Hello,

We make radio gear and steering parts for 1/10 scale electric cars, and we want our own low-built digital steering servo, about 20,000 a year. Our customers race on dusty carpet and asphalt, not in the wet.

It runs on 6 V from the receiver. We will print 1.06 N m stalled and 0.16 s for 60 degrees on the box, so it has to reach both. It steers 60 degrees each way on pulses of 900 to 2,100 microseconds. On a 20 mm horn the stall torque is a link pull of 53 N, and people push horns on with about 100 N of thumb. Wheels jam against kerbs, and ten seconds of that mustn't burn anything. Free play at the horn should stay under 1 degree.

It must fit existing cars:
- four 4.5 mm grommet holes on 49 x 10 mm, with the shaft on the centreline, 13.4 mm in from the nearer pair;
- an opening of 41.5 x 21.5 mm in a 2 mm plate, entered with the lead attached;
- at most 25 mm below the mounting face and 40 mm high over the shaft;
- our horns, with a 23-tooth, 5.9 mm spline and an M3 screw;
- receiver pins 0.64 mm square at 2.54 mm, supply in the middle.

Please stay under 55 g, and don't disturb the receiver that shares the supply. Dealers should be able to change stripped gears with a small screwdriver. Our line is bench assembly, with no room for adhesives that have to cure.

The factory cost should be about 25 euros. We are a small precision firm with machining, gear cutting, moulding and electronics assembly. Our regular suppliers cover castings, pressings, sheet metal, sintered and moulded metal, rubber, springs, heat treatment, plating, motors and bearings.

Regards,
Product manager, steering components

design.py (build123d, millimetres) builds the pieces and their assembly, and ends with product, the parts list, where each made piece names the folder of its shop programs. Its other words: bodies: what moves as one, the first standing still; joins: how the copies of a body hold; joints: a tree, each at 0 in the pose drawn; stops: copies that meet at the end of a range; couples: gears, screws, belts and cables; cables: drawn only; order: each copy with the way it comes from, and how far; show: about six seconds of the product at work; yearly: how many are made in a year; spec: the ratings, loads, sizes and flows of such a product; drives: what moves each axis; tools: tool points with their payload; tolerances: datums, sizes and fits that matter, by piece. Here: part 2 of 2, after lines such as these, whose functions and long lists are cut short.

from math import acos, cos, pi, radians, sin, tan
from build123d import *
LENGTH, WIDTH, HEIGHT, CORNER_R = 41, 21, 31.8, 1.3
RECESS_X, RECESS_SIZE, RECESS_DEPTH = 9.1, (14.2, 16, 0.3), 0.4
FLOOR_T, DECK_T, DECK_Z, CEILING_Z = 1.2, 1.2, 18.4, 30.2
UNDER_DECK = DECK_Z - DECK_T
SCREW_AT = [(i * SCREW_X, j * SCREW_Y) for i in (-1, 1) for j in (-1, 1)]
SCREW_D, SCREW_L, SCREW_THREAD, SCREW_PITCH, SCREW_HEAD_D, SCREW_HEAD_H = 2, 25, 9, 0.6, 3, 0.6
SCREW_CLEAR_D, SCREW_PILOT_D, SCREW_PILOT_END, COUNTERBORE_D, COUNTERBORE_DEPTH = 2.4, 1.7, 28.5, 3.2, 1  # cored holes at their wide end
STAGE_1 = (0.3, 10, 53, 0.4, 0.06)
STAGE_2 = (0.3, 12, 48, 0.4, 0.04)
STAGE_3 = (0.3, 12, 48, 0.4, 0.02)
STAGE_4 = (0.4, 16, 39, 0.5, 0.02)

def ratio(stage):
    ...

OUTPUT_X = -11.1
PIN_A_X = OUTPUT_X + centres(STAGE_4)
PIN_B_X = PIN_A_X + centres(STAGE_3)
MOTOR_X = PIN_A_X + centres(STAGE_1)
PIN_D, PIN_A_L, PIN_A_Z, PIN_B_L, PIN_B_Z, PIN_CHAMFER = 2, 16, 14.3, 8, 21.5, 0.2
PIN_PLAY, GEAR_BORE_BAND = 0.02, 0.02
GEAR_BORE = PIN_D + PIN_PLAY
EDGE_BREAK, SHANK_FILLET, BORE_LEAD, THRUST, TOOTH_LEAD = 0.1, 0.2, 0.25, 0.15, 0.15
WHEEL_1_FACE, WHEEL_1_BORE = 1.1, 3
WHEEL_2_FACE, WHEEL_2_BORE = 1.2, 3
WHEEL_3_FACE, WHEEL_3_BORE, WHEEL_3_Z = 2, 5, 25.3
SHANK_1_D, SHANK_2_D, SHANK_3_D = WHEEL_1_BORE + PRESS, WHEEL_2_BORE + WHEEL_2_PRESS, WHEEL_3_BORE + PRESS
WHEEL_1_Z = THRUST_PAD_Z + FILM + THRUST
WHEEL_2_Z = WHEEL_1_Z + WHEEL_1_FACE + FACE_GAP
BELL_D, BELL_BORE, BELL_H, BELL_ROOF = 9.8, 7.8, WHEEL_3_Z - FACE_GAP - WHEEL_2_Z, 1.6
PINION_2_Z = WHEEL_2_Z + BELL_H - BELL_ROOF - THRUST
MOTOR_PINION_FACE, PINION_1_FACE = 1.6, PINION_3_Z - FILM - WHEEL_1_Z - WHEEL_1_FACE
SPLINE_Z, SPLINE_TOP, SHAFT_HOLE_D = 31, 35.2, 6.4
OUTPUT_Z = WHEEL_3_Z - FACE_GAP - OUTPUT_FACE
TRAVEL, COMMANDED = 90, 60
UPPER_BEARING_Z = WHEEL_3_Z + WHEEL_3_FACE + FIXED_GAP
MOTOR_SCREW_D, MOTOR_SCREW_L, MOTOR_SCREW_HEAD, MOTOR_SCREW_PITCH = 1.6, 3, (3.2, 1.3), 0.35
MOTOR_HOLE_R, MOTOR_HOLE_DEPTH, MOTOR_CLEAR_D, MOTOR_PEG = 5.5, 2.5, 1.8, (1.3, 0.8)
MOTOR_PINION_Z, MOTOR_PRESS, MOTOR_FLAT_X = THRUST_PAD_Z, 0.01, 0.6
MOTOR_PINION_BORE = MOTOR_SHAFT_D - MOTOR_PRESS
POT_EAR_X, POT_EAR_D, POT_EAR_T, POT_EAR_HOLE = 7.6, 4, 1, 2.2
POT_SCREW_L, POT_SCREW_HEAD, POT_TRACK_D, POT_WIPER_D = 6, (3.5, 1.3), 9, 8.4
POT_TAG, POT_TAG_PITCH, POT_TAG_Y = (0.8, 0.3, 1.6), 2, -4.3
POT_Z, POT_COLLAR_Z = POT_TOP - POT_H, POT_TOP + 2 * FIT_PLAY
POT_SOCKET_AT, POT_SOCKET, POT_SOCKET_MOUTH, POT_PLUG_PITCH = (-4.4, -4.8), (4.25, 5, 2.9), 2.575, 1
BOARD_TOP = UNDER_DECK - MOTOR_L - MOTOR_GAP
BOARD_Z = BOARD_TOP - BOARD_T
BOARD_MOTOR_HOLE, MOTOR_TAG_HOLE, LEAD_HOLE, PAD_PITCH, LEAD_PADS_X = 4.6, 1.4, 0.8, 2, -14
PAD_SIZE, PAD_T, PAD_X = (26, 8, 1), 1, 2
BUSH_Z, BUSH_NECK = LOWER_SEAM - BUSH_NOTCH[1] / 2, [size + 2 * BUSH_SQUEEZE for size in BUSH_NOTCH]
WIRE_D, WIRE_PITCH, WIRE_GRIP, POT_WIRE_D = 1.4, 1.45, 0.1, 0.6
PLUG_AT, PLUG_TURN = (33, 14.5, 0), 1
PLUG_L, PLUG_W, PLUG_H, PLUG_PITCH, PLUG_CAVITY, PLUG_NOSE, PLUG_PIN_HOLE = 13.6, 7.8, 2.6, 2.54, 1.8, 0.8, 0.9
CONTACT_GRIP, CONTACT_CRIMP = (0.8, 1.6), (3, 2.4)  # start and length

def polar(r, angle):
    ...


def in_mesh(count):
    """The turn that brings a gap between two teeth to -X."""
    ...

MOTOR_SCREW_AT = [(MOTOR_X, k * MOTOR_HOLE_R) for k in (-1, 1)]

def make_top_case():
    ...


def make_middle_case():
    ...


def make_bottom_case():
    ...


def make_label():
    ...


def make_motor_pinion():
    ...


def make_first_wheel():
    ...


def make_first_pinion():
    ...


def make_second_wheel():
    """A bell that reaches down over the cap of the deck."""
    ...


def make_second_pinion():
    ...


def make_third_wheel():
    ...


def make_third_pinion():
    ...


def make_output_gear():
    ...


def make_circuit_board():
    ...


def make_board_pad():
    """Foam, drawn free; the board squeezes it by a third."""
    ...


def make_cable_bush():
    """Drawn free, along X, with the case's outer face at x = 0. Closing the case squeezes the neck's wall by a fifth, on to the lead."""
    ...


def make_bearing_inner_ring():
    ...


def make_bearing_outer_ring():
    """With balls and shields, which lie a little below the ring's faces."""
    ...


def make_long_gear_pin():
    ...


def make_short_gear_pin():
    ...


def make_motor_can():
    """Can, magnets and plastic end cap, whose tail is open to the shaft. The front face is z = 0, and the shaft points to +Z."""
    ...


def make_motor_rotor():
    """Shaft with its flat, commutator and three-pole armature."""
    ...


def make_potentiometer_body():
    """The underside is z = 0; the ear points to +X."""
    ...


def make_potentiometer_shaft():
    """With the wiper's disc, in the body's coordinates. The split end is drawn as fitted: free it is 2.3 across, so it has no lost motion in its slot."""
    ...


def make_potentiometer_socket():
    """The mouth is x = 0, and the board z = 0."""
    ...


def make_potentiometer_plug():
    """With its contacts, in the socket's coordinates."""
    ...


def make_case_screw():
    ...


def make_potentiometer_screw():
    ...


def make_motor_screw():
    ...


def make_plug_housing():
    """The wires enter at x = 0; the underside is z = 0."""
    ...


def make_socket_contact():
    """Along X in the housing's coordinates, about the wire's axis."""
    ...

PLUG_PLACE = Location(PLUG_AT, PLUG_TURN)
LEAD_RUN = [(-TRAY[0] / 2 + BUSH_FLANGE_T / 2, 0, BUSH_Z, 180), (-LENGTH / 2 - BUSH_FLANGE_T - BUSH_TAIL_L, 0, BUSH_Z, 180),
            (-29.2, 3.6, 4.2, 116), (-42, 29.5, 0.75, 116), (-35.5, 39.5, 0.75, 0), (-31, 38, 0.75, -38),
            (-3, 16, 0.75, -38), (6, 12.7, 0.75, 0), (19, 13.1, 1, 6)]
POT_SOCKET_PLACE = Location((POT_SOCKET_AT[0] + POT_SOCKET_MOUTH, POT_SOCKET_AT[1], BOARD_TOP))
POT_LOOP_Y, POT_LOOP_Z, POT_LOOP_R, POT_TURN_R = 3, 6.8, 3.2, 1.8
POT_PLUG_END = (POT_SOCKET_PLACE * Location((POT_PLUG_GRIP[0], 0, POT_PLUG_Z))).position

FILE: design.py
POT_RUN = [(OUTPUT_X, POT_LOOP_Y, POT_LOOP_Z, 90), (OUTPUT_X + POT_LOOP_R, POT_LOOP_Y + POT_LOOP_R, POT_LOOP_Z, 0), (OUTPUT_X + 2 * POT_LOOP_R, POT_LOOP_Y, POT_LOOP_Z, -90),
           (OUTPUT_X + 2 * POT_LOOP_R, POT_PLUG_END.Y + POT_LOOP_R, POT_LOOP_Z, -90), (POT_PLUG_END.X, POT_PLUG_END.Y, POT_PLUG_END.Z + 2 * POT_TURN_R, 0)]


def run_points(run, offset):
    """A wire's way beside a run of x, y, z and heading, offset to its left."""
    points = []
    for x, y, z, heading in run:
        dx, dy = polar(1, radians(heading))
        points.append(["frame", [x - offset * dy, y + offset * dx, z], [dx, dy, 0]])
    return points


def lead_wire(side, colour):
    """One wire from its hole in the board, where its stripped end is bent down, to its contact; side is its place to the left of the middle one."""
    points = [["frame", [LEAD_PADS_X, -side * PAD_PITCH, BOARD_TOP], [-1, 0, 0.8]]]
    points += run_points(LEAD_RUN, side * WIRE_PITCH)
    for x in (0, CONTACT_CRIMP[0]):
        place = PLUG_PLACE * Location((x, side * PLUG_PITCH, PLUG_H / 2))
        points.append(["frame", list(place.position), [*polar(1, radians(PLUG_TURN)), 0]])
    return {"d": WIRE_D, "finish": colour, "through": points}


def potentiometer_wire(side, colour):
    """From a tag, once round the room over the board, and in a turn downward into the plug."""
    x, tip = OUTPUT_X - side * POT_TAG_PITCH, POT_Z - POT_TAG[2]
    points = [["frame", [x, POT_TAG_Y, tip], [0, 0, -1]], ["frame", [x, POT_TAG_Y + tip - POT_LOOP_Z, POT_LOOP_Z], [0, 1, 0]]]
    points += run_points(POT_RUN, side * POT_PLUG_PITCH)
    x, y, z = POT_PLUG_END + (0, side * POT_PLUG_PITCH, 0)
    points += [["frame", [x + POT_TURN_R, y, z + POT_TURN_R], [0, 0, -1]], ["frame", [x, y, z], [-1, 0, 0]]]
    return {"d": POT_WIRE_D, "finish": colour, "through": points}


if __name__ == "__main__":
    case_screw, motor_screw, contact = make_case_screw(), make_motor_screw(), make_socket_contact()
    inner_ring, outer_ring = make_bearing_inner_ring(), make_bearing_outer_ring()
    assembly = Compound(children=[
        Location() * make_middle_case(),  # Middle case-1
        Location() * make_top_case(),  # Top case-1
        Location() * make_bottom_case(),  # Bottom case-1
        Location((RECESS_X, 0, HEIGHT - RECESS_DEPTH)) * make_label(),  # Label-1
        *[Location((x, y, COUNTERBORE_DEPTH), (180, 0, 0)) * case_screw for x, y in SCREW_AT],  # Case screw
        Location((OUTPUT_X, 0, OUTPUT_Z)) * make_output_gear(),  # Output gear-1
        Location((OUTPUT_X, 0, UPPER_BEARING_Z)) * inner_ring,  # Bearing inner ring-1
        Location((OUTPUT_X, 0, UPPER_BEARING_Z)) * outer_ring,  # Bearing outer ring-1
        Location((OUTPUT_X, 0, OUTPUT_Z)) * inner_ring,  # Bearing inner ring-2
        Location((OUTPUT_X, 0, OUTPUT_Z)) * outer_ring,  # Bearing outer ring-2
        Location((PIN_A_X, 0, PIN_A_Z)) * make_long_gear_pin(),  # Long gear pin-1
        Location((PIN_B_X, 0, PIN_B_Z)) * make_short_gear_pin(),  # Short gear pin-1
        Location((PIN_A_X, 0, WHEEL_3_Z)) * make_third_wheel(),  # Third wheel-1
        Location((PIN_A_X, 0, WHEEL_3_Z + WHEEL_3_FACE + THRUST), (180, 0, in_mesh(STAGE_4[1]))) * make_third_pinion(),  # Third pinion-1
        Location((PIN_B_X, 0, WHEEL_2_Z), in_mesh(STAGE_2[2])) * make_second_wheel(),  # Second wheel-1
        Location((PIN_B_X, 0, PINION_2_Z), in_mesh(STAGE_3[1])) * make_second_pinion(),  # Second pinion-1
        Location((PIN_A_X, 0, WHEEL_1_Z)) * make_first_wheel(),  # First wheel-1
        Location((PIN_A_X, 0, WHEEL_1_Z - THRUST)) * make_first_pinion(),  # First pinion-1
        Location((MOTOR_X, 0, MOTOR_PINION_Z), in_mesh(STAGE_1[1])) * make_motor_pinion(),  # Motor pinion-1
        Location((MOTOR_X, 0, UNDER_DECK)) * make_motor_can(),  # Motor can-1
        Location((MOTOR_X, 0, UNDER_DECK), in_mesh(STAGE_1[1])) * make_motor_rotor(),  # Motor rotor-1
        *[Location((x, y, DECK_Z)) * motor_screw for x, y in MOTOR_SCREW_AT],  # Motor screw
        Location((OUTPUT_X, 0, POT_Z)) * make_potentiometer_body(),  # Potentiometer body-1
        Location((OUTPUT_X, 0, POT_Z)) * make_potentiometer_shaft(),  # Potentiometer shaft-1
        Location((OUTPUT_X + POT_EAR_X, 0, POT_Z), (180, 0, 0)) * make_potentiometer_screw(),  # Potentiometer screw-1
        Location((0, 0, BOARD_Z)) * make_circuit_board(),  # Circuit board-1
        POT_SOCKET_PLACE * make_potentiometer_socket(),  # Potentiometer socket-1
        POT_SOCKET_PLACE * make_potentiometer_plug(),  # Potentiometer plug-1
        Location((PAD_X, 0, FLOOR_T)) * make_board_pad(),  # Board pad-1
        Location((-LENGTH / 2, 0, BUSH_Z)) * make_cable_bush(),  # Cable bush-1
        PLUG_PLACE * make_plug_housing(),  # Plug housing-1
        *[PLUG_PLACE * Location((0, k * PLUG_PITCH, PLUG_H / 2)) * contact for k in (-1, 0, 1)],  # Socket contact
    ])

CASE_PLASTIC = {"material": "PA6-GF30", "finish": "#242426 plastic"}
HARD_STEEL = {"material": "case-hardening steel 16MnCr5", "finish": "steel"}
TOUGH_STEEL = {"material": "alloy steel 42CrMo4", "finish": "steel"}
MOTOR = "cored DC motor 15.4 x 14, rare-earth magnets, plastic end cap, sparks suppressed by a ring varistor, shaft with a flat and open at the tail, 6 V, 2.4 ohm, 3.5 mN m/A, 15200 rpm"
POTENTIOMETER = "servo potentiometer 5k, 11 mm square, 220 deg, split shaft with two flats"
BEARING = "ball bearing MR106ZZ 6x10x3, radial play MC5"
FROM_ABOVE, FROM_BELOW = [0, 0, 1], [0, 0, -1]
STALL_TORQUE, HORN_RADIUS = 1.06, 20


def upright_hinge(name, x, z, **more):
    return {"name": name, "type": "hinge", "on": "frame", "moves": name, "at": [x, 0, z], "axis": [0, 0, 1], **more}


def formed_thread(length, threaded):
    return [{"male": True, "d": SCREW_D, "pitch": -SCREW_PITCH, "from": [0, 0, threaded - length], "to": [0, 0, -length]}]


def pressed_bore(d, z):
    return {"features": [{"at": [0, 0, z], "d": d, "size": "H6"}]}


def pinion_fits(shank_d, seat_l):
    at = [0, 0, THRUST + seat_l / 2]
    return {"features": [{"at": at, "d": shank_d, "size": "h5"}, {"at": at, "d": GEAR_BORE, "size": [0, GEAR_BORE_BAND]}]}


product = {
    "name": "Digital RC steering servo, metal gears",
    "yearly": 20000,
    "pieces": {
        "Middle case": {"folder": "middle_case", **CASE_PLASTIC},
        "Top case": {"folder": "top_case", **CASE_PLASTIC},
        "Bottom case": {"folder": "bottom_case", **CASE_PLASTIC},
        "Label": {"folder": "label", "material": "PET", "finish": "#b8485c plastic"},
        "Output gear": {"folder": "output_gear", "material": "stainless steel 420", "finish": "stainless steel"},
        "Third wheel": {"folder": "third_wheel", **HARD_STEEL},
        "Third pinion": {"folder": "third_pinion", **HARD_STEEL},
        "Second wheel": {"folder": "second_wheel", **TOUGH_STEEL},
        "Second pinion": {"folder": "second_pinion", **HARD_STEEL},
        "First wheel": {"folder": "first_wheel", "material": "brass C360", "finish": "brass"},
        "First pinion": {"folder": "first_pinion", **HARD_STEEL},
        "Motor pinion": {"folder": "motor_pinion", **TOUGH_STEEL},
        "Circuit board": {"folder": "circuit_board", "material": "FR4", "finish": "green plastic"},
        "Board pad": {"folder": "board_pad", "material": "foam", "finish": "dark grey rubber"},
        "Cable bush": {"folder": "cable_bush", "material": "rubber NBR", "finish": "black rubber"},
        "Case screw": {"bought": "thread-forming screw 2x25, small pan head 3 x 0.6, cross recess PH0", "material": "steel", "finish": "nickel", "grams": 0.6,
                       "threads": formed_thread(SCREW_L, SCREW_THREAD)},
        "Potentiometer screw": {"bought": "thread-forming screw 2x6, pan head, cross recess PH0", "material": "steel", "finish": "nickel", "grams": 0.2,
                                "threads": formed_thread(POT_SCREW_L, POT_SCREW_L)},
        "Motor screw": {"bought": "ISO7045 M1.6x3"},  # ordered with a dry nylon patch as thread lock
        "Long gear pin": {"bought": "hardened ground steel pin 2x16, h4, 60 HRC", "material": "bearing steel 100Cr6", "finish": "steel", "grams": 0.4},
        "Short gear pin": {"bought": "hardened ground steel pin 2x8, h4, 60 HRC", "material": "bearing steel 100Cr6", "finish": "steel", "grams": 0.2},
        "Bearing inner ring": {"bought": BEARING, "material": "bearing steel 100Cr6", "finish": "steel", "grams": 0.2},
        "Bearing outer ring": {"bought": BEARING, "material": "bearing steel 100Cr6", "finish": "steel", "grams": 0.5},
        "Motor can": {"bought": MOTOR, "material": "steel", "finish": "zinc steel", "grams": 7.5,
                      "threads": [{"male": False, "d": MOTOR_SCREW_D, "pitch": MOTOR_SCREW_PITCH, "from": [0, y, 0], "to": [0, y, -MOTOR_HOLE_DEPTH]} for _, y in MOTOR_SCREW_AT]},
        "Motor rotor": {"bought": MOTOR, "material": "steel", "finish": "copper", "grams": 3.5},
        "Potentiometer body": {"bought": POTENTIOMETER, "material": "PBT-GF30", "finish": "black plastic", "grams": 1},
        "Potentiometer shaft": {"bought": POTENTIOMETER, "material": "acetal (POM)", "finish": "grey plastic", "grams": 0.4},
        "Potentiometer socket": {"bought": "JST SM03B-SRSS-TB socket, 3 ways at 1.0, side entry, tinned tabs", "material": "PA6", "finish": "white plastic", "grams": 0.08},
        "Potentiometer plug": {"bought": "JST SHR-03V-S plug with crimp contacts, 3 ways at 1.0, keyed", "material": "PBT-GF30", "finish": "white plastic", "grams": 0.04},
        "Plug housing": {"bought": "servo plug housing, 3 ways at 2.54, keyed", "material": "PA6", "finish": "#303032 plastic", "grams": 0.2},
        "Socket contact": {"bought": "crimp socket contact for 0.64 square pins, gold-plated, 3 A", "material": "phosphor bronze", "finish": "gold", "grams": 0.1},
    },
    "bodies": {
        "frame": ["Middle case-1"],
        "output": ["Output gear-1", "Bearing inner ring-1", "Bearing outer ring-2", "Potentiometer shaft-1"],
        "third gear": ["Third wheel-1", "Third pinion-1"],
        "second gear": ["Second wheel-1", "Second pinion-1"],
        "first gear": ["First wheel-1", "First pinion-1"],
        "motor": ["Motor rotor-1", "Motor pinion-1"],
    },
    # The pins, the bearings' push-fit rings and the bush are shut in by the case, and the potentiometer's flats are sprung in their slot.
    "joins": [
        ["Third pinion-1", "Third wheel-1", "press"], ["Second pinion-1", "Second wheel-1", "press"], ["First pinion-1", "First wheel-1", "press"],
        ["Motor rotor-1", "Motor pinion-1", "press"],
        ["Bearing outer ring-2", "Output gear-1", "press"],
        ["Motor can-1", "Circuit board-1", "solder"], ["Potentiometer socket-1", "Circuit board-1", "solder"],
        ["Potentiometer plug-1", "Potentiometer socket-1", "press"],
        ["Label-1", "Top case-1", "glue"], ["Board pad-1", "Bottom case-1", "glue"],  # both are self-adhesive
        *[[f"Socket contact-{k}", "Plug housing-1", "snap"] for k in (1, 2, 3)],
    ],
    "tolerances": {
        "Motor pinion": pressed_bore(MOTOR_PINION_BORE, MOTOR_PINION_FACE / 2),
        "First wheel": pressed_bore(WHEEL_1_BORE, WHEEL_1_FACE / 2), "First pinion": pinion_fits(SHANK_1_D, WHEEL_1_FACE),
        "Second wheel": pressed_bore(WHEEL_2_BORE, BELL_H - BELL_ROOF / 2), "Second pinion": pinion_fits(SHANK_2_D, BELL_ROOF),
        "Third wheel": pressed_bore(WHEEL_3_BORE, WHEEL_3_FACE / 2), "Third pinion": pinion_fits(SHANK_3_D, WHEEL_3_FACE),
    },
    "joints": [
        upright_hinge("output", OUTPUT_X, UPPER_BEARING_Z, range=[-TRAVEL, TRAVEL]),  # stop to stop; the controller goes 60 each way
        upright_hinge("third gear", PIN_A_X, WHEEL_3_Z),
        upright_hinge("second gear", PIN_B_X, WHEEL_2_Z + BELL_H),
        upright_hinge("first gear", PIN_A_X, WHEEL_1_Z),
        upright_hinge("motor", MOTOR_X, UNDER_DECK),
    ],
    "stops": [{"joint": "output", "at": end, "between": ["Output gear-1", "Top case-1"]} for end in (-TRAVEL, TRAVEL)],
    "couples": [
        {"follows": "third gear", "drive": "output", "ratio": -ratio(STAGE_4), "between": ["Third pinion-1", "Output gear-1"]},
        {"follows": "second gear", "drive": "third gear", "ratio": -ratio(STAGE_3), "between": ["Second pinion-1", "Third wheel-1"]},
        {"follows": "first gear", "drive": "second gear", "ratio": -ratio(STAGE_2), "between": ["First pinion-1", "Second wheel-1"]},
        {"follows": "motor", "drive": "first gear", "ratio": -ratio(STAGE_1), "between": ["Motor pinion-1", "First wheel-1"]},
    ],
    # Stalled, 6 V drives 2.4 A through motor (2.4 ohm), bridge (0.06) and lead (0.07): 7.7 mN m after the brushes' friction. Times 207 that is 1.08 N m
    # at an efficiency of 0.68 (tired grease) and 1.3 N m at 0.82 (fresh). Running free on 0.33 A it turns 14,100 rpm, or 409 degrees a second at the output.
    # Flanks at 1.3 N m, against what they bear, in MPa: first wheel 470 / 520, second 1,070 / 1,200, third 1,610 / 2,400, output 1,580 / 2,100.
    "drives": [{"joint": "output", "by": ["Motor can-1", "Motor rotor-1"], "rated": 0.21, "peak": STALL_TORQUE, "speed": 375, "brake": False}],
    "tools": [{"on": "Output gear-1", "at": [OUTPUT_X, 0, SPLINE_TOP], "payload_kg": 5.4}],
    # Rails: +6 V, 2.4 A stalled, from the receiver by the red and black wires (24 AWG, contacts 3 A) to J1; +3.3 V, 10 mA, from regulator U2.
    # Motor: bridge Q1, Q2, Q5, Q6 (5 A and more), each gate on its own pin of U1; its tags are soldered in the board at M1.
    # Potentiometer: +3.3 V, wiper and ground by three wires (32 AWG) and a keyed plug at J2; the wiper goes to U1's converter.
    # Command: 900 to 2,100 us pulses by the white wire through R7 to U1's port PA0. There is no brake or stop button; pulling the plug cuts the drive.
    # Heat: 1.3 W at the running torque leaves by can, deck and walls. Such servos have no fuse. A stall warms the rotor by 8.6 K a second, so U1's program
    # (not given) cuts the drive to a quarter, 0.8 W, once the wiper has stood still for 2 s under full drive.
    "cables": [
        lead_wire(-1, "black plastic"), lead_wire(0, "#d8281e plastic"), lead_wire(1, "white plastic"),
        potentiometer_wire(-1, "green plastic"), potentiometer_wire(0, "yellow plastic"), potentiometer_wire(1, "red plastic"),
    ],
    "order": [
        {"group": "first gear", "steps": [{"put": ["First wheel-1"]}, {"put": ["First pinion-1"], "from": FROM_ABOVE, "travel": 5}]},
        {"group": "second gear", "steps": [{"put": ["Second wheel-1"]}, {"put": ["Second pinion-1"], "from": FROM_ABOVE, "travel": 5}]},
        {"group": "third gear", "steps": [{"put": ["Third wheel-1"]}, {"put": ["Third pinion-1"], "from": FROM_BELOW, "travel": 5}]},
        # The lower bearing is pressed in by its outer ring, so that no force passes through its balls.
        {"group": "output", "steps": [{"put": ["Output gear-1"]}, {"put": ["Bearing inner ring-2", "Bearing outer ring-2"], "from": FROM_BELOW, "travel": 5}]},
        # The shaft's far end stands on an anvil pin while the pinion is pressed on, so that no force passes through the end cap.
        {"group": "motor", "steps": [{"put": ["Motor can-1", "Motor rotor-1"]}, {"put": ["Motor pinion-1"], "from": FROM_ABOVE, "travel": 5}]},
        # The plug comes on the potentiometer's wires, and is pushed in while the board is held beside the case.
        {"group": "board", "steps": [{"put": ["Circuit board-1"]}, {"put": ["Potentiometer socket-1"], "from": FROM_ABOVE, "travel": 5},
                                     {"put": ["Potentiometer plug-1"], "from": [1, 0, 0], "travel": 3.2}]},
        {"group": "bottom", "steps": [{"put": ["Bottom case-1"]}, {"put": ["Board pad-1"], "from": FROM_ABOVE, "travel": 10}]},
        {"group": "plug", "steps": [{"put": ["Plug housing-1"]},
                                    {"put": [f"Socket contact-{k}" for k in (1, 2, 3)], "from": [*polar(-1, radians(PLUG_TURN)), 0], "travel": 15}]},
        {"put": ["Middle case-1"]},
        {"put": ["@first gear"], "from": [0, 1, 0], "travel": 22},
        {"put": ["Long gear pin-1", "Short gear pin-1"], "from": FROM_ABOVE, "travel": 15},
        # The first gear is now captive on its pin under the cap. A fixture holds the pin while the case is turned over for motor and potentiometer.
        {"put": ["@motor"], "from": FROM_BELOW, "travel": 20},
        {"put": ["Motor screw-1", "Motor screw-2"], "from": FROM_ABOVE, "travel": 8},
        {"put": ["Potentiometer body-1", "Potentiometer shaft-1"], "from": FROM_BELOW, "travel": 26},
        {"put": ["Potentiometer screw-1"], "from": FROM_BELOW, "travel": 15},
        # Upright, the gears drop on one by one. The potentiometer's flats stand in view above the post, and are set to mid-travel, as the lug is.
        {"put": ["@second gear"], "from": FROM_ABOVE, "travel": 14},
        {"put": ["@output"], "from": FROM_ABOVE, "travel": 12},
        {"put": ["@third gear"], "from": FROM_ABOVE, "travel": 15},
        {"put": ["Bearing inner ring-1", "Bearing outer ring-1"], "from": FROM_ABOVE, "travel": 10},
        # Teeth and pins are greased before the case is closed; the grease isn't drawn
        {"put": ["Top case-1"], "from": FROM_ABOVE, "travel": 22},
        # With its gears shut in, the servo is laid on its top case until the case screws are in.
        # Bush, board and the lead's plug really come as one harness, with the lead threaded, soldered and crimped beforehand
        {"put": ["@board"], "from": FROM_BELOW, "travel": 8},  # on the legs' tongues; the motor's two tags are then soldered from the open side
        {"put": ["Cable bush-1"], "from": FROM_BELOW, "travel": 8},
        {"put": ["@bottom"], "from": FROM_BELOW, "travel": 10},
        {"put": [f"Case screw-{k}" for k in (1, 2, 3, 4)], "from": FROM_BELOW, "travel": 28},
        {"put": ["Label-1"], "from": FROM_ABOVE, "travel": 6},
        {"put": ["@plug"], "from": FROM_ABOVE, "travel": 40},
    ],
    "show": [{"move": {"output": COMMANDED}, "seconds": 1}, {"move": {"output": -COMMANDED}, "seconds": 2},
             {"move": {"output": COMMANDED / 2}, "seconds": 1.5}, {"move": {"output": 0}, "seconds": 1.5}],
    "spec": {
        "grams": 46.5,
        "volts": 6,
        "mates": [["Output gear-1", "M3"]],
        # Stall torque, a thumb that presses the horn on, and the link's pull on the horn
        "loads": [{"joint": "output", "newton_metres": STALL_TORQUE},
                  {"on": "Output gear-1", "newtons": 100, "way": [0, 0, -1], "at": [OUTPUT_X, 0, SPLINE_TOP]},
                  {"on": "Output gear-1", "newtons": round(1000 * STALL_TORQUE / HORN_RADIUS), "way": [0, 1, 0], "at": [OUTPUT_X, 0, (HEIGHT + SPLINE_TOP) / 2]}],
    },
}
